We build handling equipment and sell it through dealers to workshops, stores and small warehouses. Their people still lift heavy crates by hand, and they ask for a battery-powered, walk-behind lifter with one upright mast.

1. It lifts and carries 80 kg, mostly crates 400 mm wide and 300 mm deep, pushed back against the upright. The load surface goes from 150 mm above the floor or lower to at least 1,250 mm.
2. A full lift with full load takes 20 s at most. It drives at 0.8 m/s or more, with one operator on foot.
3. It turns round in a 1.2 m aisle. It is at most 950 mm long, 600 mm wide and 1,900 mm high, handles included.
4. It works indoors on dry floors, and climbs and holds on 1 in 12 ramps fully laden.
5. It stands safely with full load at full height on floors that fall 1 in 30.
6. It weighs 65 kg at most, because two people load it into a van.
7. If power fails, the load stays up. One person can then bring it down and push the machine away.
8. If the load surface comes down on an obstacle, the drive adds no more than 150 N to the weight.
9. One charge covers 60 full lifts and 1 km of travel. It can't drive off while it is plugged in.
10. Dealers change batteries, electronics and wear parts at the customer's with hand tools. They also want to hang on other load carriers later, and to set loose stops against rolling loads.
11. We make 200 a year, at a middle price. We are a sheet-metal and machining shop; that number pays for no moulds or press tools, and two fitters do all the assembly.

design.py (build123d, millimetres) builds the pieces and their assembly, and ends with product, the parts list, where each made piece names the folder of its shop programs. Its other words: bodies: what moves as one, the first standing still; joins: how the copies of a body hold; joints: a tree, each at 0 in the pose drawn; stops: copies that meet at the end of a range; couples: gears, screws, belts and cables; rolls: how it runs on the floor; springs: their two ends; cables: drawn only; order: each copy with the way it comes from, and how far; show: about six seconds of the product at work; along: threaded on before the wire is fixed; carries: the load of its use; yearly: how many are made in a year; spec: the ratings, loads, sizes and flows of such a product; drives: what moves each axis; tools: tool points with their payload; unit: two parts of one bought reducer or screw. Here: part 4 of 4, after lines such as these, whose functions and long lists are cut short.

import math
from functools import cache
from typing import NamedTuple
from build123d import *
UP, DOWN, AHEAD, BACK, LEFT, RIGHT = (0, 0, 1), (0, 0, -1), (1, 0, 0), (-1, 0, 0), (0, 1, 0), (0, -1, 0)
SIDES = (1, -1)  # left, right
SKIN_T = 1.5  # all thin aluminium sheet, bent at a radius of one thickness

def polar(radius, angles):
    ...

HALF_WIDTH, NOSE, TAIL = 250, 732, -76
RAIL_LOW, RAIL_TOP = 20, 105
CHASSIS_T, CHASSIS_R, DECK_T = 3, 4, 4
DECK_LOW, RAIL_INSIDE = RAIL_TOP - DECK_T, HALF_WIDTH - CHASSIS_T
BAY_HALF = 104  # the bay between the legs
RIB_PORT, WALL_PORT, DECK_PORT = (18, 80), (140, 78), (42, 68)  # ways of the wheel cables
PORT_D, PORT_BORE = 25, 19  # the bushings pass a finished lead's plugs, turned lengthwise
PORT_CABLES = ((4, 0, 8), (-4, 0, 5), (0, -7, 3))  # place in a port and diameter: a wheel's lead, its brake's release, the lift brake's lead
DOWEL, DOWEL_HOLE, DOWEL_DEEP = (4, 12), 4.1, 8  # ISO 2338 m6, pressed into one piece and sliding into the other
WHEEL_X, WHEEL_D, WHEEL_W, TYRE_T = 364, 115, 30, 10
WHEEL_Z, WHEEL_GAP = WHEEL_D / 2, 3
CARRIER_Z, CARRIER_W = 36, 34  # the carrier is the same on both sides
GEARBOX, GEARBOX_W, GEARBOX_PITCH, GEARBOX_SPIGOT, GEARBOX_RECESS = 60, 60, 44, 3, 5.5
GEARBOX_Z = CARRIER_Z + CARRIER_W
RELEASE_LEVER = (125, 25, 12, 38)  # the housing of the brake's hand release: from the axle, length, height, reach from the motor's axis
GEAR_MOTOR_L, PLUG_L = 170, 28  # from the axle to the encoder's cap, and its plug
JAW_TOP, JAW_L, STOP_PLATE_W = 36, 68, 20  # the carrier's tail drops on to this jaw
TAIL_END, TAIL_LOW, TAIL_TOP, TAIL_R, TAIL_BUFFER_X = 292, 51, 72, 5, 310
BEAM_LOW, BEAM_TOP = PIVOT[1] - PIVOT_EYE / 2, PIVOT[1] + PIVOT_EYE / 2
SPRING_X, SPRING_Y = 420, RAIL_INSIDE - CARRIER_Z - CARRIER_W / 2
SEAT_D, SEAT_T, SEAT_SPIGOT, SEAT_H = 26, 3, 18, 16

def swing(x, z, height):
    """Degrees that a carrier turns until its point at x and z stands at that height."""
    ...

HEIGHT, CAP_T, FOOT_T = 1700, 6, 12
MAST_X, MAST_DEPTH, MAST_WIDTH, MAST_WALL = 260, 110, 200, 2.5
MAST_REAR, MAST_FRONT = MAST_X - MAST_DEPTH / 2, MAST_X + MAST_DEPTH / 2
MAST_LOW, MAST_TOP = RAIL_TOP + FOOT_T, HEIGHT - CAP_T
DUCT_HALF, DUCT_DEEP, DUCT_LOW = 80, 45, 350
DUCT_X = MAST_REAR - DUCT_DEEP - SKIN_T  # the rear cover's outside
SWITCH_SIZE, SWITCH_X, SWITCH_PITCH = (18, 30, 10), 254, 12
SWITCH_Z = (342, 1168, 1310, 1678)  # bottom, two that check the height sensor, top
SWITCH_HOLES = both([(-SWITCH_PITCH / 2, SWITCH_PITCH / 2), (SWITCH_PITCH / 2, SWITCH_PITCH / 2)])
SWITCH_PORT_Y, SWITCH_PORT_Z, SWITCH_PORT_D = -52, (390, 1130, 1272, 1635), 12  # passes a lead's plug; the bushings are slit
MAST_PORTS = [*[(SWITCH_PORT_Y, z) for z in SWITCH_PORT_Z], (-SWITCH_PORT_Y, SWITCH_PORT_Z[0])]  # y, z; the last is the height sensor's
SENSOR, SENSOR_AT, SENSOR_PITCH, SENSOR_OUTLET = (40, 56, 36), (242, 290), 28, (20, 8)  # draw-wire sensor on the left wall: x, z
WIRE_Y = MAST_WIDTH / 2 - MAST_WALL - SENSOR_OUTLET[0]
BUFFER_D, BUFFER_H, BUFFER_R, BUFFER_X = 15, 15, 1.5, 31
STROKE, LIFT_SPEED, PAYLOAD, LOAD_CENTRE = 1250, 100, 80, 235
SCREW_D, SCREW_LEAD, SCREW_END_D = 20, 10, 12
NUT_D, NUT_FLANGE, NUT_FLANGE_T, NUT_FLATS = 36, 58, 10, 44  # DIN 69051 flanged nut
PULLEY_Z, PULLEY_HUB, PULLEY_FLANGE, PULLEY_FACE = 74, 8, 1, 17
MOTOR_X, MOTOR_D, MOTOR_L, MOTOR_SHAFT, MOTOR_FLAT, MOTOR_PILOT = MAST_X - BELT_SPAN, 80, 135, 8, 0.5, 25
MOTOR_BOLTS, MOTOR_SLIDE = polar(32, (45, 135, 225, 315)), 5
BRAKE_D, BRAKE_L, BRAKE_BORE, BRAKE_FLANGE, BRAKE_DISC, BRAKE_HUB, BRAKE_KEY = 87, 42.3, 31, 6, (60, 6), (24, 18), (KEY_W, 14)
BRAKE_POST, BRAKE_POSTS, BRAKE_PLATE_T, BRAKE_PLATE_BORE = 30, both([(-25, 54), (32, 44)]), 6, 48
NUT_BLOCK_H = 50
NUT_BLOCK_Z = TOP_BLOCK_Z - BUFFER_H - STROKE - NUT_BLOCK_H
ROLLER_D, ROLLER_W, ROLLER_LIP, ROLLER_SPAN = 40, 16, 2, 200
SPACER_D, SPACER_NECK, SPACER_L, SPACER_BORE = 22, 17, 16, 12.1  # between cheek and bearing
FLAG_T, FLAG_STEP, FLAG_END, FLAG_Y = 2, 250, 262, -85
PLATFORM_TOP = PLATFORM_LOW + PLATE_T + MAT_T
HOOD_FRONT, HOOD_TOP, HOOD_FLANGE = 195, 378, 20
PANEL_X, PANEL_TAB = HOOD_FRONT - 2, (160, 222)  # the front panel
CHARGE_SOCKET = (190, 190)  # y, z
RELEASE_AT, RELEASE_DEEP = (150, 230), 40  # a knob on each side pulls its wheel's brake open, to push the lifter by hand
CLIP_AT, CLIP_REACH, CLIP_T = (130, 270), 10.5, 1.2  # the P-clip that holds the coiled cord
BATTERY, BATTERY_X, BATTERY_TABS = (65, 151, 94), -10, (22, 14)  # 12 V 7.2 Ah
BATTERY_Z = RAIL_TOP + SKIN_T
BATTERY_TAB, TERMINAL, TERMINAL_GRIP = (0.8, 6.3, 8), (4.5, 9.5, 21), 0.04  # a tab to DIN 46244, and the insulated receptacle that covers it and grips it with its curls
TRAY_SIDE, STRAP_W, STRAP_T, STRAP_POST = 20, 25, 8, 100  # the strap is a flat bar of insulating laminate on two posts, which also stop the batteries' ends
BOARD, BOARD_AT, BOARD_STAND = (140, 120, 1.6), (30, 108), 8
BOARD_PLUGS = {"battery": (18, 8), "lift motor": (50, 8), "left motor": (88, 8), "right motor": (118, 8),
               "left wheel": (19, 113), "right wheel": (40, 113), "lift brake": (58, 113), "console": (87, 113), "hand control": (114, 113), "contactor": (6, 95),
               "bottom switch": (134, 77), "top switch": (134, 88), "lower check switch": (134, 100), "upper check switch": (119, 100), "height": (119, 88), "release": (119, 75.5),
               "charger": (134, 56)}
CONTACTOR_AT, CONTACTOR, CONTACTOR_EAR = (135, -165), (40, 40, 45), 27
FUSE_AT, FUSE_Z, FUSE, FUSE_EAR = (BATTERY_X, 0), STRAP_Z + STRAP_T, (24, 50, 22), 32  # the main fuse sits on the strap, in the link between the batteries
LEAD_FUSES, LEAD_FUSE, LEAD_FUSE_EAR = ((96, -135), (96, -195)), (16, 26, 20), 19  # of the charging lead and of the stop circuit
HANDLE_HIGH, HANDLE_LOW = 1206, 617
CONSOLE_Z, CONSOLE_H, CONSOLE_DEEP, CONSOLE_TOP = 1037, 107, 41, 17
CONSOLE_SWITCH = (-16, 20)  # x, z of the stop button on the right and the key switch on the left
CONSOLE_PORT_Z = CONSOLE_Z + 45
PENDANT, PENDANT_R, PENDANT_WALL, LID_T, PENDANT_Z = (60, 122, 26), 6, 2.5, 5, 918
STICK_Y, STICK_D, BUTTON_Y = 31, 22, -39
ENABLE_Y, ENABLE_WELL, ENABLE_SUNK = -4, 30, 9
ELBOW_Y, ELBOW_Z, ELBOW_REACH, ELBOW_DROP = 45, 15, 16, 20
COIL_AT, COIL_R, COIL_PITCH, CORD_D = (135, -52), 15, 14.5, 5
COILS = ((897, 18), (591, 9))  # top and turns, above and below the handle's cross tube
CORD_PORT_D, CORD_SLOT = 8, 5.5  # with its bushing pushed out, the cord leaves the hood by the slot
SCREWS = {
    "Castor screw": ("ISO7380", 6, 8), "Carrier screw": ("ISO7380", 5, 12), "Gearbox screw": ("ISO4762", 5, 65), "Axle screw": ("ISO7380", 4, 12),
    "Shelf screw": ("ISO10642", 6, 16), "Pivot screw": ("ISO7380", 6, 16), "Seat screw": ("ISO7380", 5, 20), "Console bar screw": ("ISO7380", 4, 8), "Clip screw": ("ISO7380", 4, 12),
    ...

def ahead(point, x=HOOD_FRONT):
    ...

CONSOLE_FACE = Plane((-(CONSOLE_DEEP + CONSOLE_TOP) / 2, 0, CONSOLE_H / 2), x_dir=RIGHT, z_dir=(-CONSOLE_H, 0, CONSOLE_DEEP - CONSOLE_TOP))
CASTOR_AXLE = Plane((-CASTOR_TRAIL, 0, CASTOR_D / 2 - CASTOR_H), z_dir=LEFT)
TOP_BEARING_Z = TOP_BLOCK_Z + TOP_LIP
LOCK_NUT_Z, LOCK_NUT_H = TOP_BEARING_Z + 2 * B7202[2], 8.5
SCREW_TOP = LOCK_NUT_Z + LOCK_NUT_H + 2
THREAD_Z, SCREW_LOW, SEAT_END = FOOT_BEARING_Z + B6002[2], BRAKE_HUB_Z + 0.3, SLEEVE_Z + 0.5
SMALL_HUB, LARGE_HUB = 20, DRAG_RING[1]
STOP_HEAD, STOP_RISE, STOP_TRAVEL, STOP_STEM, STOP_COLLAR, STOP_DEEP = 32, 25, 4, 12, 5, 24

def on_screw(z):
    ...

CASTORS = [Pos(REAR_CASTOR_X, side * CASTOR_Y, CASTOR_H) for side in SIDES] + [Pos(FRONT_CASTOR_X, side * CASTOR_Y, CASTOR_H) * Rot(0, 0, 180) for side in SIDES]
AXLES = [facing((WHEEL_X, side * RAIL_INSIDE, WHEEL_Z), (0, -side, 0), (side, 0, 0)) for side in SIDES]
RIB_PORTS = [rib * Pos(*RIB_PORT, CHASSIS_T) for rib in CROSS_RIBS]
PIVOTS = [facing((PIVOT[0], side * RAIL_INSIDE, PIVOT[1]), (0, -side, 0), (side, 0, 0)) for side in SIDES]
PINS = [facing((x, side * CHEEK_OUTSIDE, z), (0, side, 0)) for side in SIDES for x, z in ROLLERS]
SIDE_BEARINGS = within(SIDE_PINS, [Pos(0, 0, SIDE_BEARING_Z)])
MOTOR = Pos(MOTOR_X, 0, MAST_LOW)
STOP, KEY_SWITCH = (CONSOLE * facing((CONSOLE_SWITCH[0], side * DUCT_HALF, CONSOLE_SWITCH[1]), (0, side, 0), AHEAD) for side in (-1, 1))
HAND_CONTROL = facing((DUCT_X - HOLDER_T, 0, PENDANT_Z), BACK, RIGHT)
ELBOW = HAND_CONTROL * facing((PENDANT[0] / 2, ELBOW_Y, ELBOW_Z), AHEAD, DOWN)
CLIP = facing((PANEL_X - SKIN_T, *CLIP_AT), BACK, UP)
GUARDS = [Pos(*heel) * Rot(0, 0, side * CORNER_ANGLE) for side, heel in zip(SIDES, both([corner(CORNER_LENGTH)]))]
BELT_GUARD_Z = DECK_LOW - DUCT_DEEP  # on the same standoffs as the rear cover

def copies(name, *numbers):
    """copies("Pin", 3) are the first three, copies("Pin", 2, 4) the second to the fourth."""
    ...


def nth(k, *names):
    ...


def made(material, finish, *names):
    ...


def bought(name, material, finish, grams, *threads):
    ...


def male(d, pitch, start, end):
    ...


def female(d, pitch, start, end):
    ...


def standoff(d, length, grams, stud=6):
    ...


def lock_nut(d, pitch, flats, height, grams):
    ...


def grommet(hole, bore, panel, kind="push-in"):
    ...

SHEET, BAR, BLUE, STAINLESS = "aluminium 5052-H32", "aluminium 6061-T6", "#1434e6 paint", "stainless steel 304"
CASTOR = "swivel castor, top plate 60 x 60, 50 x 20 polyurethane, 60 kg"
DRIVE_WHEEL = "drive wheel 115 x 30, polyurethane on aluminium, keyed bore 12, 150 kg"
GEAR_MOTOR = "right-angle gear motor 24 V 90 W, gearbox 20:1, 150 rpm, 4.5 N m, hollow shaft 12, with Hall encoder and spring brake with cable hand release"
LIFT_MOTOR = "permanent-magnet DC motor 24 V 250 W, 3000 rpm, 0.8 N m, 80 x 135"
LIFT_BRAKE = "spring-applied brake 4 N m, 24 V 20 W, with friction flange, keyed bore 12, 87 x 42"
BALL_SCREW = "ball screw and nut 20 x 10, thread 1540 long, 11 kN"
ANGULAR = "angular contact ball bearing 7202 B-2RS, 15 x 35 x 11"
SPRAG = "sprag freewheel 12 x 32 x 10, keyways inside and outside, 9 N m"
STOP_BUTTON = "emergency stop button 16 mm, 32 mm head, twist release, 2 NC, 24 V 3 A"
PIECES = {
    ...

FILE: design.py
    **made(SHEET, BLUE, "Hood centre", "Left hood side", "Right hood side", "Hood lug", "Front panel", "Skirt"),
    **made(BAR, "aluminium", "Wheel carrier", "Mast foot", "Foot bearing block", "Top bearing block", "Bearing ring", "Nut block", "Guide block", "Tie bar", "Cross bar", "Front bar", "Console bar"),
    **made("aluminium 6063-T6", "aluminium", "Mast", "Front strip"),
    **made("spring steel", "blackened spring steel", "Wheel spring"),
    **made("steel DC01", "#fff000 paint", "Bumper"),
    **made("steel DC01", "zinc steel", "Limit flag", "Wire anchor"),
    **made("steel C45", "blackened steel", "Wheel axle", "Axle spacer", "Pivot pin", "Roller pin", "Roller spacer", "Bearing sleeve", "Brake sleeve"),
    **made(STAINLESS, "polished stainless steel", "Cheek", "Left handle", "Right handle", "Handle lug"),
    **made(STAINLESS, "stainless steel", "Axle washer", "Belt cam"),
    **made("acetal (POM)", "white plastic", "Main roller", "Side roller", "Spring seat"),
    **made("rubber EPDM", "black rubber", "Platform mat", "Nut pad"),
    **made("PA12", "white plastic", "Console", "Holder"),
    **made("PA12", "#7c8480 plastic", "Hand control shell", "Hand control lid"),
    **made("PA12", "#5c5e60 plastic", "Left corner guard", "Right corner guard"),
    **made("phenolic laminate", "#6b4a2b plastic", "Battery strap"),
    **made("FR4", "green", "Controller board"),
    **{name: {"bought": f"{standard} {'' if standard == 'TAPPING' else 'M'}{d}x{length}", "finish": "blackened steel" if name == "Cover screw" else "zinc steel"}
       for name, (standard, d, length) in SCREWS.items()},
    "Arm nut": {"bought": "ISO7040 M8"}, "Holder nut": {"bought": "ISO10511 M4"}, "Clip nut": {"bought": "ISO10511 M4"}, "Hood nut": {"bought": "CLINCH M4"},
    "Roller washer": bought("thick washer DIN7349 8.4 x 21 x 4", "steel", "zinc steel", 9), "Motor washer": {"bought": "ISO7089 M5"}, "Clip washer": {"bought": "ISO7089 M4"},
    **{f"{use} bearing {which} ring": {"bought": f"BEARING {size}"} for use, size in (("Wheel", 6201), ("Roller", 6201), ("Side", 608), ("Foot", 6002)) for which in ("inner", "outer")},
    "Top bearing inner ring": bought(ANGULAR, "bearing steel", "bright steel", 15),
    "Top bearing outer ring": bought(ANGULAR, "bearing steel", "bright steel", 32),
    "Bearing lock nut": bought("slotted lock nut GUK M15 x 1 with nylon ring, 24 x 8.5", "steel", "zinc steel", 13, female(15, 1, 0, LOCK_NUT_H)),
    "Freewheel inner ring": bought(SPRAG, "bearing steel", "bright steel", 11), "Freewheel outer ring": bought(SPRAG, "bearing steel", "bright steel", 29),
    "Circlip": {**bought("bore circlip DIN 472 32 x 1.2, groove 33.7 x 1.3", "spring steel", "blackened spring steel", 2.3), "flexible": True},
    "Pivot circlip": {**bought("shaft circlip DIN 471 12 x 1, groove 11.5 x 1.1", "spring steel", "blackened spring steel", 0.5), "flexible": True},
    "Pivot bush": bought("flanged plain bush 12 x 14 x 12, flange 20 x 1, dry running", "PA6", "#5c5e60 plastic", 1),
    "Wave washer": {**bought("wave washer 35 x 43 x 0.4, 3 waves, 3.3 high, 30 N at 2.5", "spring steel", "blackened spring steel", 1.6), "flexible": True},
    "Friction ring": bought("friction washer 35 x 44 x 1.5", "phenolic laminate", "#6b4a2b plastic", 1.2),
    "Side spacer": bought("spacer ring 8.1 x 12 x 3", "steel", "zinc steel", 1.4),
    "Dowel": {"bought": f"ISO2338 {DOWEL[0]}x{DOWEL[1]}"},
    "Cap plug": bought("snap-in blanking plug, hole 12, for a 6 mm panel", "LDPE", "#a9abad plastic", 0.5),
    "Axle key": bought("parallel key DIN6885 A 4 x 4 x 18", "steel C45", "bright steel", 2.2),
    "Freewheel key": bought("parallel key DIN6885 A 4 x 4 x 8", "steel C45", "bright steel", 0.9),
    "Pulley key": bought("parallel key DIN6885 A 2 x 2 x 10", "steel C45", "bright steel", 0.3),
    "Brake key": bought("parallel key DIN6885 A 4 x 4 x 14", "steel C45", "bright steel", 1.7),
    "Shoulder screw": bought("shoulder screw 8 x 10, M6, ISO 7379, 12.9", "alloy steel", "blackened steel", 11, male(6, 1, 0, -11)),
    "Ball nut screw": bought("shoulder screw 5 x 12, M4, 12.9", "alloy steel", "blackened steel", 4.3, male(4, 0.7, 0, -8)),
    "Belt guard standoff": standoff(4, DUCT_DEEP, 15), "Cover standoff": standoff(4, DUCT_DEEP, 15), "Board standoff": standoff(3, BOARD_STAND, 1.7),
    "Brake standoff": standoff(6, BRAKE_POST, 22, 10), "Strap post": standoff(5, STRAP_POST, 46, 8),
    "Panel nut": lock_nut(16, 1, 19, 2.5, 2.3), "Stick nut": lock_nut(STICK_D, 1, 26, 2.5, 4.3), "Elbow nut": lock_nut(12, 1.5, 15, 2.8, 1.9),
    "Deck grommet": bought("slit cable grommet, hole 25, for cables of 8, 5 and 3, for a 4 mm panel", "rubber EPDM", "black rubber", 3),
    "Wall grommet": grommet(PORT_D, PORT_BORE, CHASSIS_T), "Cover grommet": grommet(PORT_D, PORT_BORE, SKIN_T),
    "Cable seal": bought("slit cable grommet, hole 25, for cables of 8 and 5, for a 3 mm panel", "rubber EPDM", "black rubber", 3),
    "Mast grommet": grommet(SWITCH_PORT_D, 5, MAST_WALL, "slit"), "Cord grommet": grommet(CORD_PORT_D, CORD_D, SKIN_T),
    "Castor plate": bought(CASTOR, "steel", "zinc steel", 86), "Castor fork": bought(CASTOR, "steel", "zinc steel", 93),
    "Castor wheel": bought(CASTOR, "polyurethane", "#e04a3c plastic", 30),
    "Drive wheel hub": bought(DRIVE_WHEEL, "aluminium", "#cfe6ee paint", 225), "Drive wheel tyre": bought(DRIVE_WHEEL, "polyurethane", "#b9d23a plastic", 115),
    "Gear motor case": bought(GEAR_MOTOR, "steel", "black paint", 1630, male(16, 0.75, *[(-GEAR_MOTOR_L - k, 0, GEARBOX_Z + GEARBOX_W / 2) for k in (0, 8)])),
    "Gear motor shaft": bought(GEAR_MOTOR, "steel", "bright steel", 70),
    "Motor plug": bought("keyed round plug M16, 2 x 12 A and 6 signal contacts, moulded on its cable", "PA6", "black plastic", 16, female(16, 0.75, 0, 8)),
    "Lift motor": bought(LIFT_MOTOR, "steel", "black paint", 1750, *[female(5, 0.8, (x, y, 0), (x, y, 11)) for x, y in MOTOR_BOLTS]),
    "Lift rotor": bought(LIFT_MOTOR, "steel", "bright steel", 850),
    "Brake body": bought(LIFT_BRAKE, "steel", "zinc steel", 1080), "Brake disc": bought(LIFT_BRAKE, "steel", "blackened steel", 80),
    "Motor pulley": bought("timing pulley HTD 3M, 18 teeth, 15 mm belt, bore 8", "aluminium 6061", "aluminium", 15, female(4, 0.7, (0, MOTOR_SHAFT / 2, PULLEY_HUB / 2), (0, SMALL_HUB / 2, PULLEY_HUB / 2))),
    "Screw pulley": bought("timing pulley HTD 3M, 90 teeth, 20 wide, no flanges, bore 32 with keyway and circlip groove", "aluminium 6061", "aluminium", 150),
    "Belt": bought("timing belt round-tooth 3 mm, 15 wide, endless, 474 long, 158 teeth", "rubber", "black rubber", 17),
    "Ball screw": bought(BALL_SCREW, "bearing steel", "bright steel", 3480, male(SCREW_D, SCREW_LEAD, THREAD_Z, TOP_BEARING_Z), male(15, 1, LOCK_NUT_Z, SCREW_TOP),
                         female(4, 0.7, SCREW_LOW, SCREW_LOW + 11)),
    "Ball nut": bought(BALL_SCREW, "bearing steel", "grey steel", 380, female(SCREW_D, SCREW_LEAD, -NUT_FLANGE_T, NUT_BLOCK_H - 1)),
    "Buffer": bought("polyurethane buffer 15 x 15, 95 Shore A, stud M4 x 10", "polyurethane", "black rubber", 6, male(4, 0.7, 0, -10)),
    "Brush strip": bought("self-adhesive brush strip 3 x 4, cut to length", "PA6", "black plastic", 10),
    "Limit switch": bought("inductive proximity switch 24 V, flat 30 x 18 x 10, 5 mm range, NC", "PBT", "#e0a020 plastic", 20,
                           *[female(3, 0.5, (x, y, 0), (x, y, 8)) for x, y in SWITCH_HOLES]),
    "Height sensor": bought("draw-wire position sensor, 1500 mm, absolute, 5 V, output 0.5 to 4.5 V, with wire clip", "PBT", "black plastic", 90,
                            *[female(3, 0.5, (side * SENSOR_PITCH / 2, 0, 0), (side * SENSOR_PITCH / 2, 0, 8)) for side in SIDES]),
    "Release knob": bought("pull knob for a 16 mm panel hole, turn to lock, with Bowden cable and NC contact", "PA6", "black plastic", 45, male(16, 1, 0, -10)),
    "Battery": bought("sealed lead battery 12 V 7.2 Ah, 151 x 65 x 94", "ABS", "#303234 plastic", 2200),
    "Battery terminal": bought("fully insulated push-on receptacle 6.3 x 0.8, for 4 to 6 mm2", "PA6", "#e0c020 plastic", 1.6),
    "Strap pad": bought("self-adhesive foam strip 25 x 8, cut to length", "foam", "black rubber", 2),
    "Cord clip": {**bought("nylon P-clip 5 mm, 10 wide, M4, black", "PA6", "black plastic", 0.6), "flexible": True},
    "Lead fuse": bought("blade fuse holder with fuse 32 V 3 A", "PA6", "black plastic", 12),
    "Contactor": bought("DC contactor 24 V 50 A, coil 24 V 3 W", "PA6", "black plastic", 140),
    "Fuse holder": bought("MIDI fuse holder with fuse 32 V 30 A", "PA6", "black plastic", 45),
    "Charge socket": bought("charging socket for a 16 mm panel hole, three female contacts, 60 V 7 A", "zinc", "chrome", 12, male(16, 1, 0, -10)),
    "Display": bought("colour display module 5.6 inch, serial, 5 V 1.5 W", "glass", "#cdeeee plastic", 110),
    "Emergency stop body": bought(STOP_BUTTON, "PA6", "black plastic", 10, male(16, 1, 0, -10)), "Emergency stop head": bought(STOP_BUTTON, "PA6", "#dc4038 plastic", 6),
    "Key switch": bought("panel key switch 16 mm with key, 24 V 3 A", "zinc", "chrome", 28, male(16, 1, 0, -10)),
    "Thumb stick": bought("Hall thumb stick, two axes, 5 V, output 0.5 to 4.5 V, with off-centre contact, 22 mm panel hole", "PA6", "#6a96b8 plastic", 14, male(STICK_D, 1, 0, -10)),
    "Lift button": bought("panel push button 16 mm, momentary, raised, 2 NO, 24 V 3 A", "PA6", "#2a44d8 plastic", 7, male(16, 1, 0, -10)),
    "Enabling switch": bought("three-position enabling switch 16 mm, off-on-off, two contacts, IEC 60947-5-8, 24 V 1 A", "PA6", "black plastic", 8, male(16, 1, 0, -10)),
    "Cord elbow": bought("elbow cable gland M12 x 1.5, for a 5 mm cord", "brass", "chrome", 26, male(12, 1.5, 0, -8)),
}


def step(names, way=None, travel=0, **more):
    return {"put": [names] if isinstance(names, str) else names, **({"from": list(way), "travel": travel} if way else {}), **more}


def group(name, steps, way=None, travel=0, **more):
    """Built aside, then put in."""
    return [{"group": name, "steps": steps}, step("@" + name, way, travel, **more)]


def outward(k):
    """Toward the side of a first (left) or second (right) copy."""
    return (LEFT, RIGHT)[k - 1]


def inward(k):
    return (RIGHT, LEFT)[k - 1]


def wheel_drive(k):
    first, second = 2 * k - 1, 2 * k
    return [step(f"Spring seat-{k + 2}", DOWN, 20), step(f"Seat screw-{k + 2}", DOWN, 25), step(f"Wheel spring-{k}", DOWN, 60), *group(f"wheel drive {k}", [
        step(f"Wheel carrier-{k}"), step(nth(k, "Spring seat") + nth(k + 2, "Buffer"), UP, 15), step(f"Seat screw-{k}", UP, 25),
        step(f"Front shelf-{k}", DOWN, 15), step(copies("Shelf screw", first, second), DOWN, 20),
        step(f"Pivot bush-{first}", outward(k), 15), step(f"Pivot bush-{second}", inward(k), 15), step(f"Circlip-{k + 5}", inward(k), 20),
        step(nth(second, "Wheel bearing outer ring", "Wheel bearing inner ring"), inward(k), 20), step(f"Axle spacer-{k}", outward(k), 25),
        step(nth(first, "Wheel bearing outer ring", "Wheel bearing inner ring"), outward(k), 15),
        step(f"Wheel axle-{k}", outward(k), 130),
        step(nth(first, "Axle key") + nth(second, "Axle key"), ((3 - 2 * k), 0, 0), 8),
        step(nth(k, "Drive wheel hub", "Drive wheel tyre"), outward(k), 40),
        step(nth(k, "Gear motor case", "Gear motor shaft"), inward(k), 70),
        step(copies("Gearbox screw", 4 * k - 3, 4 * k), inward(k), 75),
        step(f"Axle washer-{first}", outward(k), 15), step(f"Axle screw-{first}", outward(k), 20),
        step(f"Axle washer-{second}", inward(k), 10), step(f"Axle screw-{second}", inward(k), 20),
        step(f"Pivot pin-{k}", inward(k), 75), step(f"Pivot circlip-{k}", outward(k), 40), step(f"Pivot plate-{k}", outward(k), 15), step(f"Motor plug-{k}", AHEAD, 12),
    ], DOWN, 130), step(copies("Carrier screw", 6 * k - 2, 6 * k), outward(k), 20), step(f"Pivot screw-{k}", inward(k), 20),
        step(f"Stop plate-{k}", DOWN, 90), step(copies("Carrier screw", 6 * k - 5, 6 * k - 3), outward(k), 20)]


def side_roller(k):
    return [step(f"Side spacer-{k}", BACK, 10),
            *group(f"side roller {k}", [step(f"Side roller-{k}"), step(nth(k, "Side bearing outer ring", "Side bearing inner ring"), BACK, 15)], BACK, 20), step(f"Shoulder screw-{k}", BACK, 30)]

def carriage_side(k):
    pins = (2 * k - 1, 2 * k)
    return [step(f"Cheek-{k}", outward(k), 35), step(("Wire anchor-1", "Limit flag-1")[k - 1], outward(k), 10),
            step(copies("Cheek screw", 3 * k - 2, 3 * k), outward(k), 45), step(copies("Roller spacer", *pins), outward(k), 30),
            *[s for n in pins for s in group(f"roller {n}", [step(f"Main roller-{n}"), step(nth(n, "Roller bearing outer ring", "Roller bearing inner ring"), inward(k), 16),
                                                           step(f"Circlip-{n}", inward(k), 8)], outward(k), 20)],
            step(copies("Roller washer", *pins), outward(k), 10), step(copies("Roller screw", *pins), outward(k), 20)]


CHASSIS_ORDER = [
    step("Chassis deck-1"), step(copies("Inner wall", 2), DOWN, 20), step("Rear wall-1", DOWN, 90), step("Bulkhead-1", DOWN, 90), step(copies("Deck doubler", 2), DOWN, 90),
    *[step(nth(k, "Leg rib", "Cross rib", "Rear shelf", "Leg tie"), outward(k), 15) for k in (1, 2)], step("Left rail-1", LEFT, 160), step("Right rail-1", RIGHT, 160),
]
SCREW_ORDER = [
    step(["Ball screw-1", "Ball nut-1"]), step("Nut pad-1", UP, 1360), step("Nut block-1", UP, 1360), step(copies("Ball nut screw", 6), DOWN, 30), step("Guide block-1", DOWN, 120),
    step(copies("Roller pin", 2), LEFT, 130), *carriage_side(1), *carriage_side(2), *[s for k in range(1, 5) for s in side_roller(k)],
    *group("top bearing", [step("Top bearing block-1"), step("Buffer-2", DOWN, 15),
                           *[step(nth(n, "Top bearing outer ring", "Top bearing inner ring"), UP, 40) for n in (1, 2)]], UP, 40),
    step("Bearing lock nut-1", UP, 15), step("Bearing ring-1", UP, 15),
]
COLUMN_ORDER = [  # built lying down; the foot goes on after the screw, so that its bearing meets the journal in view
    step("Mast-1"), step(copies("Limit switch", 4), path=[[0, 90, 0], [80, 0, 0]]), step(copies("Switch screw", 8), RIGHT, 12),
    step("Height sensor-1", path=[[0, -50, 0], [110, 0, 0]]), step(copies("Switch screw", 9, 10), LEFT, 12),
    step(copies("Mast grommet", 5), BACK, 10), step("Brush strip-1", RIGHT, 10), step("Brush strip-2", LEFT, 10),
    *group("screw and carriage", SCREW_ORDER, UP, 1700),
    *group("cap", [step("Mast cap-1"), step(copies("Dowel", 5, 8), UP, 15), step("Cap plug-1", UP, 12)], UP, 15), step(copies("Cap screw", 10), UP, 25),
    *group("foot", [step("Mast foot-1"), step(copies("Dowel", 2), DOWN, 15), step(copies("Dowel", 3, 4), UP, 15), step(nth(1, "Foot bearing outer ring", "Foot bearing inner ring"), UP, 12),
                    step("Foot bearing block-1", UP, 15), step(copies("Foot block screw", 4), UP, 35), step("Buffer-1", UP, 15)], DOWN, 110),
    step(copies("Mast screw", 6), DOWN, 35), step("Bearing sleeve-1", DOWN, 70), step("Freewheel key-1", AHEAD, 6),
    *group("screw pulley", [step("Screw pulley-1"), step(nth(1, "Freewheel outer ring", "Freewheel inner ring"), DOWN, 18), step("Pulley key-1", DOWN, 18), step("Circlip-5", DOWN, 8)], DOWN, 55),
    *group("lift motor", [step(["Lift motor-1", "Lift rotor-1"]), step("Motor pulley-1", DOWN, 30), step("Pulley set screw-1", LEFT, 12)], UP, 50),
    # With the motor slid forward the belt goes on slack. The cam tightens it, and the motor is screwed down last
    step("Belt-1", in_place="wound"), step("Belt cam-1", UP, 10), step("Cam screw-1", UP, 15), step(copies("Motor washer", 4), DOWN, 5), step(copies("Motor screw", 4), DOWN, 25),
    *group("drag", [step("Brake sleeve-1"), step("Wave washer-1", UP, 12), step("Friction ring-1", UP, 10)], DOWN, 40),
    step("Brake key-1", AHEAD, 6), step(copies("Brake standoff", 4), DOWN, 15), step("Brake plate-1", DOWN, 30), step(copies("Brake plate screw", 4), DOWN, 15),
    step(["Brake body-1", "Brake disc-1"], DOWN, 25), step(copies("Brake screw", 3), DOWN, 55), step("Axle washer-5", DOWN, 30), step("Axle screw-5", DOWN, 40),
]
CONSOLE_ORDER = [
    step("Console-1"), step("Display-1", path=[list(CONSOLE_FACE.z_dir * -3.5), [40, 0, 0]]), step(["Emergency stop body-1", "Emergency stop head-1"], RIGHT, 30),
    step("Panel nut-1", path=[[0, 25, 0], [30, 0, 0]]), step("Key switch-1", LEFT, 30), step("Panel nut-2", path=[[0, -25, 0], [30, 0, 0]]),
]
HAND_CONTROL_ORDER = [
    step("Hand control shell-1"), step(["Thumb stick-1", "Lift button-1"], BACK, 20), step(["Stick nut-1", "Panel nut-3"], AHEAD, 25),
    step("Cord elbow-1", RIGHT, 12), step("Elbow nut-1", path=[[0, 6.5, 0], [25, 0, 0]]),
    *group("lid", [step("Hand control lid-1"), step("Enabling switch-1", AHEAD, 25), step("Panel nut-7", BACK, 15)], AHEAD, 20), step(copies("Hand control screw", 3), AHEAD, 15),
]
ORDER = [
    *CHASSIS_ORDER,
    *[step(f"Wall grommet-{k}", Plane(port).z_dir, 10) for k, port in enumerate(RIB_PORTS, 1)],
    *wheel_drive(1), *wheel_drive(2), *[step(f"Cable seal-{k}", inward(k), 10) for k in (1, 2)],
    *[step(nth(k, "Castor plate", "Castor fork", "Castor wheel"), DOWN, 80) for k in range(1, 5)], step(copies("Castor screw", 16), DOWN, 15),
    *group("column", COLUMN_ORDER, UP, 90), step(copies("Foot screw", 6), DOWN, 25), step(copies("Deck grommet", 2), UP, 12),
    step(copies("Belt guard standoff", 4), DOWN, 10), step("Belt guard-1", DOWN, 50), step(copies("Belt guard screw", 4), DOWN, 12),
    *group("front panel", [step("Front panel-1"), step(["Charge socket-1", *copies("Release knob", 2)], AHEAD, 45), step(copies("Panel nut", 4, 6), BACK, 45), step("Clip screw-1", AHEAD, 15),
                           *[step(name, BACK, 15) for name in nth(1, "Cord clip", "Clip washer", "Clip nut")]], path=[[0, 0, 200], [-200, 0, 0]]),
    step(copies("Panel screw", 4), UP, 12), step(copies("Cover standoff", 4), BACK, 10),
    step(copies("Board standoff", 6), UP, 10), step("Controller board-1", UP, 20), step(copies("Board screw", 6), UP, 10),
    step(["Contactor-1", *copies("Lead fuse", 2)], UP, 20), step(copies("Electrics screw", 6), UP, 12),
    *group("bumper", [step("Bumper-1"), *[step(f"{name} corner guard-1", (guard * Pos(0, side, 0)).position - guard.position, 10) for name, side, guard in zip(("Left", "Right"), SIDES, GUARDS)]], BACK, 60),
    step("Skirt-1", UP, 20), step(copies("Bumper screw", 3), UP, 12),
    step("Battery tray-1", UP, 50), step(copies("Strap post", 2), UP, 12), step("Battery-1", UP, 110), step("Battery-2", UP, 110),
    *group("strap", [step("Battery strap-1"), step(copies("Strap pad", 2), DOWN, 10), step("Fuse holder-1", UP, 10), step(copies("Fuse screw", 2), UP, 35)], UP, 20),
    step(copies("Strap screw", 2), UP, 20), step(copies("Battery terminal", 4), UP, 50),
    *group("rear cover", [step("Rear cover-1"), step("Cover grommet-1", BACK, 10), step(copies("Console bar", 2), BACK, 10), step(copies("Console bar screw", 4), AHEAD, 12),
                          *group("console", CONSOLE_ORDER, BACK, 20), step(copies("Console screw", 2), DOWN, 12), step(copies("Console screw", 3, 4), UP, 12),
                          step("Holder-1", BACK, 10), step(copies("Holder screw", 2), BACK, 40), step(copies("Holder nut", 2), AHEAD, 12)], BACK, 60),
    step(copies("Cover screw", 4), BACK, 12),
    *group("handle", [step("Left handle-1"), step("Right handle-1", RIGHT, 10), step(copies("Handle lug", 4), AHEAD, 10)], BACK, 100),
    step(copies("Handle screw", 4), AHEAD, 110),
    *group("front strip", [step("Front strip-1"), step("Brush strip-3", RIGHT, 10), step("Brush strip-4", LEFT, 10)], AHEAD, 80), step(copies("Strip screw", 4), AHEAD, 35),
    *group("platform", [step("Cross bar-1"), step("Platform arm-1", DOWN, 15), step("Tie bar-1", RIGHT, 10), step("Platform arm-2", DOWN, 15), step("Front bar-1", UP, 15),
                        step("Platform plate-1", AHEAD, 30), step(copies("Plate screw", 6), UP, 20), step("Platform mat-1", AHEAD, 30), step(copies("Mat screw", 6), UP, 12)], AHEAD, 430),
    *[s for k in (1, 2) for s in (step(copies("Arm screw", 4 * k - 3, 4 * k), outward(k), 30), step(copies("Arm nut", 4 * k - 3, 4 * k), inward(k), 18))],
    *group("hood", [step("Hood centre-1"), step("Left hood side-1", LEFT, 20), step("Right hood side-1", RIGHT, 20),
                    *[s for k in (1, 2) for s in group(f"lug {k}", [step(f"Hood lug-{k}"), step(copies("Hood nut", 2 * k - 1, 2 * k), BACK, 8)], AHEAD, 15)]], BACK, 300),
    step(copies("Hood screw", 4), AHEAD, 12), step("Cord grommet-1", UP, 10),
    *group("hand control", HAND_CONTROL_ORDER, path=[[0, 0, 40], [-60, 0, 0]]),
]

WELDS = [  # TIG
    *[("Bulkhead-1", name) for name in copies("Deck doubler", 2)],
    *[("Chassis deck-1", name) for name in ("Left rail-1", "Right rail-1", "Inner wall-1", "Inner wall-2", "Rear wall-1", "Bulkhead-1", *copies("Leg rib", 2), *copies("Cross rib", 2))],
    *[(f"Inner wall-{k}", name) for k, rail in ((1, "Left rail-1"), (2, "Right rail-1")) for name in (rail, "Rear wall-1", "Bulkhead-1", *nth(k, "Deck doubler", "Leg rib", "Cross rib", "Rear shelf", "Leg tie"))],
    *[(rail, name) for k, rail in ((1, "Left rail-1"), (2, "Right rail-1")) for name in ("Rear wall-1", *nth(k, "Leg rib", "Cross rib", "Rear shelf", "Leg tie"))],
    *[(arm, bar) for arm in copies("Platform arm", 2) for bar in nth(1, "Tie bar", "Cross bar", "Front bar")],
    *[(side, name) for k, side in ((1, "Left hood side-1"), (2, "Right hood side-1")) for name in ("Hood centre-1", f"Hood lug-{k}")], ("Left handle-1", "Right handle-1"),
    *[("Left handle-1" if k < 3 else "Right handle-1", f"Handle lug-{k}") for k in range(1, 5)],
]
GLUED = [("Platform mat-1", "Platform plate-1"), ("Left corner guard-1", "Bumper-1"), ("Right corner guard-1", "Bumper-1"), ("Display-1", "Console-1"),
         *zip(copies("Brush strip", 4), 2 * ["Mast-1"] + 2 * ["Front strip-1"]), *[(name, "Battery strap-1") for name in copies("Strap pad", 2)]]
PRESSED = [*[(f"Hood nut-{k}", f"Hood lug-{(k + 1) // 2}") for k in range(1, 5)], *[(f"Roller bearing outer ring-{k}", f"Main roller-{k}") for k in range(1, 5)],
           *zip(copies("Side bearing outer ring", 4), copies("Side roller", 4)), *[(f"Pivot bush-{k}", f"Wheel carrier-{(k + 1) // 2}") for k in range(1, 5)],
           *zip(copies("Dowel", 8), 4 * ["Mast foot-1"] + 4 * ["Mast cap-1"]), *[(f"Battery terminal-{k}", f"Battery-{(k + 1) // 2}") for k in range(1, 5)]]

SNAPPED = [*[(name, "Chassis deck-1") for name in copies("Deck grommet", 2)], *zip(copies("Wall grommet", 2), copies("Cross rib", 2)), *zip(copies("Cable seal", 2), copies("Inner wall", 2)),
           *[(name, "Mast-1") for name in copies("Mast grommet", 5)], ("Cap plug-1", "Mast cap-1"), ("Cover grommet-1", "Rear cover-1"), ("Cord grommet-1", "Hood centre-1"),
           *zip(copies("Circlip", 7), [*copies("Main roller", 4), "Screw pulley-1", *copies("Wheel carrier", 2)]), *zip(copies("Pivot circlip", 2), copies("Pivot pin", 2)),
           ("Hand control shell-1", "Holder-1")]

WHEELS, CARRIERS = ("left wheel", "right wheel"), ("left carrier", "right carrier")
BODIES = {
    "frame": ["Chassis deck-1"],
    **{name: [*nth(k, "Wheel carrier", "Gear motor case", "Motor plug", "Spring seat", "Seat screw", "Front shelf"), *nth(k + 2, "Buffer", "Castor plate"), f"Circlip-{k + 5}",
              *copies("Gearbox screw", 4 * k - 3, 4 * k), *copies("Castor screw", 4 * k + 5, 4 * k + 8),
              *[c for piece in ("Pivot bush", "Wheel bearing outer ring", "Shelf screw") for c in copies(piece, 2 * k - 1, 2 * k)]] for k, name in enumerate(CARRIERS, 1)},
    **{name: [*nth(k, "Wheel axle", "Axle spacer", "Drive wheel hub", "Drive wheel tyre", "Gear motor shaft"),
              *[c for piece in ("Axle key", "Axle washer", "Axle screw", "Wheel bearing inner ring") for c in copies(piece, 2 * k - 1, 2 * k)]] for k, name in enumerate(WHEELS, 1)},
    **{f"swivel {k}": [f"Castor fork-{k}"] for k in range(1, 5)},
    **{f"castor {k}": [f"Castor wheel-{k}"] for k in range(1, 5)},
    "carriage": [*nth(1, "Ball nut", "Nut pad", "Nut block", "Guide block", "Limit flag", "Wire anchor", "Tie bar", "Cross bar", "Front bar", "Platform plate", "Platform mat"),
                 *[c for piece, count in (("Ball nut screw", 6), ("Cheek", 2), ("Cheek screw", 6), ("Roller pin", 2), ("Roller spacer", 4), ("Roller bearing inner ring", 4),
                                          ("Roller washer", 4), ("Roller screw", 4), ("Shoulder screw", 4), ("Side spacer", 4), ("Side bearing inner ring", 4),
                                          ("Platform arm", 2), ("Plate screw", 6), ("Mat screw", 6), ("Arm screw", 8), ("Arm nut", 8)) for c in copies(piece, count)]],
    **{f"roller {k}": nth(k, "Main roller", "Roller bearing outer ring", "Circlip") for k in range(1, 5)},
    **{f"side roller {k}": nth(k, "Side roller", "Side bearing outer ring") for k in range(1, 5)},
    # The load keeps the freewheel locked, up and down. If the platform lands on something, the pulley runs on and presses it down only by its drag.
    "lift screw": [*nth(1, "Ball screw", "Bearing lock nut", "Foot bearing inner ring", "Bearing sleeve", "Freewheel inner ring", "Freewheel key", "Freewheel outer ring", "Screw pulley", "Pulley key"),
                   *nth(1, "Brake sleeve", "Wave washer", "Friction ring", "Brake disc", "Brake key"), *copies("Top bearing inner ring", 2), *nth(5, "Circlip", "Axle washer", "Axle screw")],
    "lift rotor": nth(1, "Lift rotor", "Motor pulley", "Pulley set screw"),
    "stop button": ["Emergency stop head-1"],
}


def hinge(name, on, place, axis):
    return {"name": name, "type": "hinge", "on": on, "moves": name, "at": list(place.position), "axis": list(axis)}


# A carrier rocks 3.5 degrees to its stop plate in a hollow, and 3.4 to its buffer on a crest; foot and crest of a 1 in 12 ramp need 3.2
DROOP = swing(TAIL_END + TAIL_R, TAIL_LOW + TAIL_R, JAW_TOP + TAIL_R)
BUMP = swing(TAIL_BUFFER_X - BUFFER_D / 2 + BUFFER_R, TAIL_TOP + BUFFER_H - BUFFER_R, DECK_LOW - BUFFER_R)
JOINTS = [
    *[{**hinge(name, "frame", pivot * Pos(0, 0, CARRIER_Z + CARRIER_W / 2), LEFT), "range": [DROOP, BUMP]} for name, pivot in zip(CARRIERS, PIVOTS)],
    *[hinge(name, carrier, axle * Pos(0, 0, WHEEL_GAP + WHEEL_W / 2), LEFT) for name, carrier, axle in zip(WHEELS, CARRIERS, AXLES)],
    {"name": "lift", "type": "slide", "on": "frame", "moves": "carriage", "at": [MAST_X, 0, NUT_BLOCK_Z], "axis": list(UP), "range": [0, STROKE]},
    hinge("lift screw", "frame", on_screw(TOP_BEARING_Z), UP), hinge("lift rotor", "frame", MOTOR, UP),
    *[hinge(f"swivel {k}", on, castor, UP) for k, (on, castor) in enumerate(zip(("frame", "frame", *CARRIERS), CASTORS), 1)],
    *[hinge(f"castor {k}", f"swivel {k}", castor * CASTOR_AXLE.location, LEFT) for k, castor in enumerate(CASTORS, 1)],
    *[hinge(f"roller {k}", "carriage", pin * Pos(0, 0, SPACER_L), LEFT) for k, pin in enumerate(PINS, 1)],
    *[hinge(f"side roller {k}", "carriage", pin, AHEAD) for k, pin in enumerate(SIDE_BEARINGS, 1)],
    {"name": "stop button", "type": "slide", "on": "frame", "moves": "stop button", "at": list(STOP.position), "axis": list(LEFT), "range": [0, STOP_TRAVEL]},
]


def cable(d, colour, *points):
    """Each point is a place and a direction, and then its body if that isn't the frame."""
    return {"d": d, "finish": f"{colour} rubber", "through": [[p[2] if len(p) > 2 else "frame", list(p[0]), list(p[1])] for p in points]}


def to_plug(name, over, coming):
    """The last three points of a cable, which comes down into its plug on the controller."""
    x, y = (a + b for a, b in zip(BOARD_AT, BOARD_PLUGS[name]))
    top = RAIL_TOP + BOARD_STAND + BOARD[2]
    return ((x - 30 * coming[0], y - 30 * coming[1], top + over), coming), ((x, y, top + over - 30), DOWN), ((x, y, top + 2), DOWN)


def coil(top, turns):
    """From the rear of the helix down, six points a turn."""
    drop = COIL_PITCH / (2 * math.pi * COIL_R)
    return [((COIL_AT[0] + x, COIL_AT[1] + y, top - k * COIL_PITCH / 6), (-y / COIL_R, x / COIL_R, -drop))
            for k, (x, y) in enumerate(polar(COIL_R, range(180, 181 + 360 * turns, 60)))]


LANE_Y = BAY_HALF + CHASSIS_T + 5  # the cables pass between gearbox and inner wall


def out_of_leg(side, lane_z, off):
    """Past the gearbox, and through rib, inner wall and deck; off is from the middle of their ports."""
    (wx, wz), (dx, dy), rib = WALL_PORT, DECK_PORT, RIB_PORTS[side < 0].position
    return [((WHEEL_X + 50, side * LANE_Y, lane_z), BACK), ((WHEEL_X - 22, side * LANE_Y, lane_z), BACK), ((rib.X, rib.Y - side * 2, rib.Z + off), (-1, side * 0.15, 0)),
            ((wx + 30, side * (BAY_HALF + 42), wz + off), BACK), ((wx, side * (BAY_HALF + 12), wz + off), (0, -side, 0)), ((wx, side * (BAY_HALF - 6), wz + off), (0, -side, 0)),
            ((wx - 30, side * dy, wz - 8 + off), BACK), ((dx + 30, side * dy, wz - 8 + off), BACK), ((dx + off, side * dy, DECK_LOW - 1), UP), ((dx + off, side * dy, RAIL_TOP + 35), UP)]


def wheel_cable(side, plug, over, *round_the_motor):
    y, end, lane_z = side * (RAIL_INSIDE - GEARBOX_Z - GEARBOX_W / 2), WHEEL_X + GEAR_MOTOR_L + PLUG_L, DECK_LOW - 10
    off, _, d = PORT_CABLES[0]
    return cable(d, "black", ((end, y, WHEEL_Z), AHEAD, CARRIERS[side < 0]), ((end + 25, (y + side * LANE_Y) / 2, (WHEEL_Z + lane_z) / 2), (0, side * LANE_Y - y, lane_z - WHEEL_Z)),
                 ((end, side * LANE_Y, lane_z), BACK), *out_of_leg(side, lane_z, off), *round_the_motor, *to_plug(plug, over, LEFT))


def release_cable(side):
    (y, z), (off, _, d) = RELEASE_AT, PORT_CABLES[1]
    return cable(d, "black", ((WHEEL_X + RELEASE_LEVER[0], side * LANE_Y, WHEEL_Z), BACK, CARRIERS[side < 0]), *out_of_leg(side, DECK_LOW - 20, off),
                 ((70, side * (y - 40), z - 15), (1, side, 0.6)), ((PANEL_X - RELEASE_DEEP, side * y, z), AHEAD))


def down_the_duct(k, y, port, plug):
    """From inside the mast, through its port, to the controller."""
    x = MAST_REAR - 14 - 5 * k
    return [((MAST_REAR + 10, y, port), BACK), ((MAST_REAR - 4, y, port), BACK), ((x, y, port - 20), DOWN), ((x - 4, y, DUCT_LOW - 5), DOWN),
            ((x - 10, y + 50, 300 - 6 * k), LEFT), *to_plug(plug, 72 + 5 * k, LEFT)]


def switch_cable(k, plug):
    z, port, y = SWITCH_Z[k], SWITCH_PORT_Z[k], (SWITCH_SIZE[2] - MAST_WIDTH) / 2 + MAST_WALL
    way = math.copysign(1, port - z)
    return cable(3, "grey", ((SWITCH_X - SWITCH_SIZE[0] / 2, y, z), BACK), ((MAST_REAR + 24, y, z + 14 * way), (0, 0, way)), ((MAST_REAR + 20, SWITCH_PORT_Y - 14, port - 3 * way), LEFT),
                 *down_the_duct(k, SWITCH_PORT_Y, port, plug))


def tab(x_side, y_side):
    return BATTERY_X + x_side * BATTERY_TABS[0], y_side * BATTERY_TABS[1], BATTERY_Z + BATTERY[2] + TERMINAL[2]


def stud(at, size, side, base=RAIL_TOP):
    return at[0], at[1] + side * size[1] / 4, base + size[2] + 8


def control_lead(*points):
    """Inside the hand control, in its own axes, to the cord's elbow."""
    frame = Plane(HAND_CONTROL)
    points = [*points, ((PENDANT[0] / 2 - 8, ELBOW_Y, ELBOW_Z), AHEAD)]
    return cable(1.5, "grey", *[(frame.from_local_coords(p), frame.from_local_coords(way) - frame.origin) for p, way in points])


CORD_END = (ELBOW * Pos(0, -ELBOW_DROP, ELBOW_REACH)).position
CONSOLE_PORT = (DUCT_X, 0, CONSOLE_PORT_Z)

# Rails. Battery, 24 V: two 12 V 7.2 Ah with the 30 A fuse in their link, to the contactor, and on through a 3 A fuse to the charge socket (2 A).
# Power, 24 V 25 A at most: from the contactor to the controller, which makes 12 V 30 mA from it for the gate drivers.
# Stop circuit, 24 V 2 A: its own 3 A fuse, key switch and emergency stop. It feeds the logic's converter (5 V 1 A), then through the watchdog's switch
# the contactor's coil, and from there through the hand control's switch the plus side of all three brakes. Each brake has a further switch in its minus side.
# When the circuit opens, the drives lose power and the brakes close, even while a coasting motor feeds the power rail.
# The processor reads back each of these switches. On a fault or any trip it opens the minus sides and lets the watchdog drop brakes and contactor.
# Resettable fuses on the controller feed the thin leads: switches 24 V 0.1 A, sensors and hand control 5 V 0.2 A, display 5 V 0.5 A. No two plugs are alike.
# Lift motor (6.5 A at rated load, cut off at 7.5 A, 9 A limit): its full bridge, by the 8 mm motor cable. Lift brake (0.8 A): brake output, by its 3 mm lead.
# Each gear motor (5 A, 12 A limit), with its brake (0.4 A) and encoder: a full bridge, a brake output and two inputs, by its 8 mm cable.
# Each release knob: a 5 mm Bowden cable to its wheel's brake, and a 3 mm lead to the input that locks the drives out.
# Charge socket: the charger's plug links its third contact to minus, and by a 3 mm lead that locks all three drives out while it is plugged in.
# Height sensor: an analog input, by its 3 mm lead. It reads true at switch-on: above 100 of lift travel is held to 0.15 m/s, the lift slows
# for the last 60 at each end, and the controller trips if the platform passes 130 mm/s or doesn't follow the motor.
# Tilt sensor: a chip on the controller. Beyond 3 degrees it blocks travel and lifting above 100 of lift, but not lowering.
# Four limit switches: three inputs, by their 3 mm leads. Display, key switch and emergency stop: console plug, by the 6 mm cable.
# Thumb stick, its off-centre contact, lift button and enabling switch: five inputs and the brakes' switch, by the nine cores of the coiled cord.
# The stick lifts while the button is held, and travels while the enabling switch is held half way; with neither, both, or the switch squeezed, nothing moves.
# Travel toward the operator is held to 0.3 m/s and 4.5 A a wheel, which is 140 N.
CABLES = [
    *[cable(4, "red", (tab(1, side), UP), ((BATTERY_X + 28, side * 18, 250), UP), ((BATTERY_X + 14, side * 16, 268), BACK), (stud(FUSE_AT, FUSE, side, FUSE_Z), DOWN)) for side in SIDES],  # series link
    cable(4, "red", (tab(-1, -1), UP), ((-24, -60, 250), (0.5, -1, 0)), ((100, -170, 215), (1, -0.3, -0.4)), (stud(CONTACTOR_AT, CONTACTOR, -1), DOWN)),
    cable(4, "red", (stud(CONTACTOR_AT, CONTACTOR, 1), UP), ((80, -100, 200), (-1, 1, 0)), ((56, -30, 200), LEFT), *to_plug("battery", 70, LEFT)),
    cable(4, "black", (tab(-1, 1), UP), ((-12, 50, 246), (1, 0.7, 0)), ((32, 66, 228), (1, 0.6, -0.7)), *to_plug("battery", 85, LEFT)),
    cable(4, "grey", ((CONTACTOR_AT[0] + CONTACTOR[0] / 2, CONTACTOR_AT[1], 135), AHEAD), ((172, -130, 160), LEFT), ((172, 60, 175), LEFT), *to_plug("contactor", 60, BACK)),  # coil
    cable(4, "red", (stud(CONTACTOR_AT, CONTACTOR, -1), UP), ((113, -157, 180), (-1, 1, 0)), (stud(LEAD_FUSES[0], LEAD_FUSE, -1), DOWN)),
    cable(4, "red", (stud(CONTACTOR_AT, CONTACTOR, -1), UP), ((113, -192, 178), (-1, -0.7, 0)), (stud(LEAD_FUSES[1], LEAD_FUSE, -1), DOWN)),
    cable(3, "red", (stud(LEAD_FUSES[1], LEAD_FUSE, 1), UP), ((135, -190, 200), AHEAD), ((178, -130, 190), LEFT), ((178, 60, 190), LEFT), *to_plug("contactor", 70, BACK)),  # stop circuit
    cable(3, "red", (stud(LEAD_FUSES[0], LEAD_FUSE, 1), UP), ((120, -110, 215), (1, 1, 0)), ((166, -60, 225), LEFT), ((160, 150, 200), LEFT), ((PANEL_X - 16, *CHARGE_SOCKET), AHEAD)),
    cable(3, "black", (tab(-1, 1), UP), ((-14, 56, 256), (1, 1, 0)), ((140, 180, 200), AHEAD), ((PANEL_X - 16, *CHARGE_SOCKET), AHEAD)),
    cable(3, "grey", ((PANEL_X - 16, *CHARGE_SOCKET), BACK), ((157, 177, 172), (0, -1, -1.5)), *to_plug("charger", 50, RIGHT)[1:]),  # drive lock
    cable(8, "black", ((MOTOR_X, MOTOR_D / 2, MAST_LOW + MOTOR_L - 14), LEFT), *to_plug("lift motor", 100, LEFT)),
    cable(3, "grey", ((MAST_X - BRAKE_D / 2, 0, BELT_GUARD_Z - 14), BACK), ((MAST_X - BRAKE_D / 2 - 10, 0, BELT_GUARD_Z - 3), UP), ((190, 8, BELT_GUARD_Z + 8), (-1, 0.5, 0)),
          ((72, DECK_PORT[1] - 8, BELT_GUARD_Z + 10), BACK), *[((DECK_PORT[0], DECK_PORT[1] + PORT_CABLES[2][1], z), UP) for z in (DECK_LOW - 5, RAIL_TOP + 45)], *to_plug("lift brake", 95, LEFT)),
    *map(release_cable, SIDES),
    cable(3, "grey", *[((PANEL_X - RELEASE_DEEP + 10, RELEASE_AT[0], RELEASE_AT[1] - drop), DOWN) for drop in (7, 22)], *to_plug("release", 60, LEFT)),
    cable(3, "grey", ((PANEL_X - RELEASE_DEEP + 10, 7 - RELEASE_AT[0], RELEASE_AT[1]), LEFT), ((180, -60, 210), LEFT), ((180, 60, 205), LEFT), *to_plug("release", 60, LEFT)),
    wheel_cable(1, "left motor", 60), wheel_cable(-1, "right motor", 70, ((42, -30, 175), LEFT), ((42, 20, 180), LEFT), ((95, 62, 195), AHEAD)),
    *[cable(4, "grey", *reversed([(p, tuple(-c for c in way)) for p, way in to_plug(f"{side} motor", over, RIGHT)[1:]]), *to_plug(f"{side} wheel", over, LEFT))
      for side, over in (("left", 50), ("right", 60))],  # brake and encoder cores, which leave the wheel cable at the controller
    *[switch_cable(k, f"{name} switch") for k, name in enumerate(("bottom", "lower check", "upper check", "top"))],
    cable(3, "grey", ((MAST_REAR + 21, WIRE_Y - 8, SENSOR_AT[1] + SENSOR[1] / 2), UP), ((MAST_REAR + 20, 2 - SWITCH_PORT_Y, SWITCH_PORT_Z[0] - 14), UP), *down_the_duct(0, *MAST_PORTS[-1], "height")),
    cable(0.6, "grey", ((SENSOR_AT[0], WIRE_Y, SENSOR_AT[1] + SENSOR[1] / 2 + SENSOR_OUTLET[1]), UP), ((SENSOR_AT[0], WIRE_Y, NUT_BLOCK_Z + FLAG_T), UP, "carriage")),  # the sensor's wire
    cable(6, "black", ((DUCT_X - 22, 0, CONSOLE_PORT_Z), AHEAD), (ahead(CONSOLE_PORT, DUCT_X + 5), AHEAD), ((DUCT_X + 26, 0, CONSOLE_PORT_Z - 24), DOWN), ((DUCT_X + 24, 0, DUCT_LOW - 5), DOWN),
          ((170, 50, 290), (-0.3, 1, -0.5)), *to_plug("console", 80, LEFT)),
    *[cable(3, "grey", ((DUCT_X + CONSOLE_SWITCH[0], side * (DUCT_HALF - STOP_DEEP), CONSOLE_Z + CONSOLE_SWITCH[1]), (0, -side, 0)),
            ((DUCT_X - 12, side * 12, CONSOLE_PORT_Z - 2), (0.3, -side, 0)), (ahead(CONSOLE_PORT, DUCT_X + 2), AHEAD)) for side in SIDES],
    control_lead(((6, STICK_Y + 8, 13), (1, 1, 0))), control_lead(((7, BUTTON_Y, 13), AHEAD), ((15, BUTTON_Y + 12, ELBOW_Z), LEFT), ((15, ELBOW_Y - 9, ELBOW_Z), LEFT)),
    control_lead(((7, ENABLE_Y, 20), AHEAD), ((17, ENABLE_Y + 12, 18), LEFT), ((17, ELBOW_Y - 9, 17), LEFT)),
    cable(CORD_D, "black", (CORD_END, DOWN), ((CORD_END.X - 2, CORD_END.Y, COILS[0][0] + 30), DOWN), *coil(*COILS[0]), ((COIL_AT[0] - 9, COIL_AT[1] - 12, HANDLE_LOW), DOWN), *coil(*COILS[1]),
          ((*COIL_AT, 435), DOWN), ((*COIL_AT, HOOD_TOP - 15), DOWN), ((COIL_AT[0] + 15, 20, 320), LEFT),
          *[((CLIP * Pos(0, y, CORD_D / 2 + CLIP_T)).position, LEFT) for y in (-10, 10)], *to_plug("hand control", 100, LEFT)),
]


def lifted_to(height):
    """The lower rollers run on the rear track and the upper ones on the front track, so they turn against each other."""
    return {"lift": height, **{f"roller {k}": (-1) ** k * round(math.degrees(2 * height / ROLLER_D)) for k in range(1, 5)}}


LIFT_RATIO = 360 / SCREW_LEAD
product = {
    "name": "Mobile lifter with vertical mast",
    "yearly": 200,
    "pieces": PIECES,
    "bodies": BODIES,
    "joins": [[*pair, kind] for kind, pairs in (("weld", WELDS), ("glue", GLUED), ("press", PRESSED), ("snap", SNAPPED)) for pair in pairs],
    "joints": JOINTS,
    "stops": [{"joint": "lift", "at": 0, "between": ["Guide block-1", "Buffer-1"]}, {"joint": "lift", "at": STROKE, "between": ["Nut block-1", "Buffer-2"]},
              *[stop for k, name in enumerate(CARRIERS, 1) for stop in ({"joint": name, "at": DROOP, "between": nth(k, "Wheel carrier", "Stop plate")},
                                                                       {"joint": name, "at": BUMP, "between": [f"Buffer-{k + 2}", "Chassis deck-1"]})]],
    "springs": [{"copy": f"Wheel spring-{k}", "from": [name, [SPRING_X, side * SPRING_Y, BEAM_TOP + SEAT_T]], "to": ["frame", [SPRING_X, side * SPRING_Y, DECK_LOW - SEAT_T]]}
                for k, (name, side) in enumerate(zip(CARRIERS, SIDES), 1)],
    "couples": [{"follows": "lift screw", "drive": "lift", "ratio": -LIFT_RATIO, "between": ["Ball screw-1", "Ball nut-1"], "unit": True},
                {"follows": "lift rotor", "drive": "lift screw", "between": ["Motor pulley-1", "Screw pulley-1"], "belt": "Belt-1"}],
    "drives": [  # the lift gives 164 N an ampere (5 to 1, 10 mm lead, 85 per cent): rated is its overload cut-off
        {"joint": "lift", "by": ["Lift motor-1", "Lift rotor-1"], "rated": 1100, "peak": 1350, "speed": LIFT_SPEED, "brake": True},
        *[{"joint": name, "by": nth(k, "Gear motor case", "Gear motor shaft"), "rated": 4.5, "peak": 11, "speed": 900, "brake": True} for k, name in enumerate(WHEELS, 1)]],
    "tools": [{"on": "Platform mat-1", "at": [MAST_FRONT + LOAD_CENTRE, 0, PLATFORM_TOP], "payload_kg": PAYLOAD}],
    "carries": [{"on": ["Platform mat-1"], "newtons": round(PAYLOAD * 9.81)}],
    "rolls": {"along": list(AHEAD), "wheels": [*[[name, f"Drive wheel tyre-{k}"] for k, name in enumerate(WHEELS, 1)], *[[f"castor {k}", f"Castor wheel-{k}"] for k in range(1, 5)]]},
    "cables": CABLES,
    "order": ORDER,
    "show": [{"move": {"roll": 500, "swivel 3": 180, "swivel 4": -180}, "seconds": 1.5}, {"move": lifted_to(STROKE), "seconds": 2.5}, {"move": lifted_to(0), "seconds": 2},
             {"move": {"roll": 0, "swivel 1": 180, "swivel 2": -180, "swivel 3": 0, "swivel 4": 0}, "seconds": 1.5}],
    "spec": {"grams": 54000, "volts": 24, "watts": 550, "size": [None, 2 * HALF_WIDTH, HEIGHT]},
}
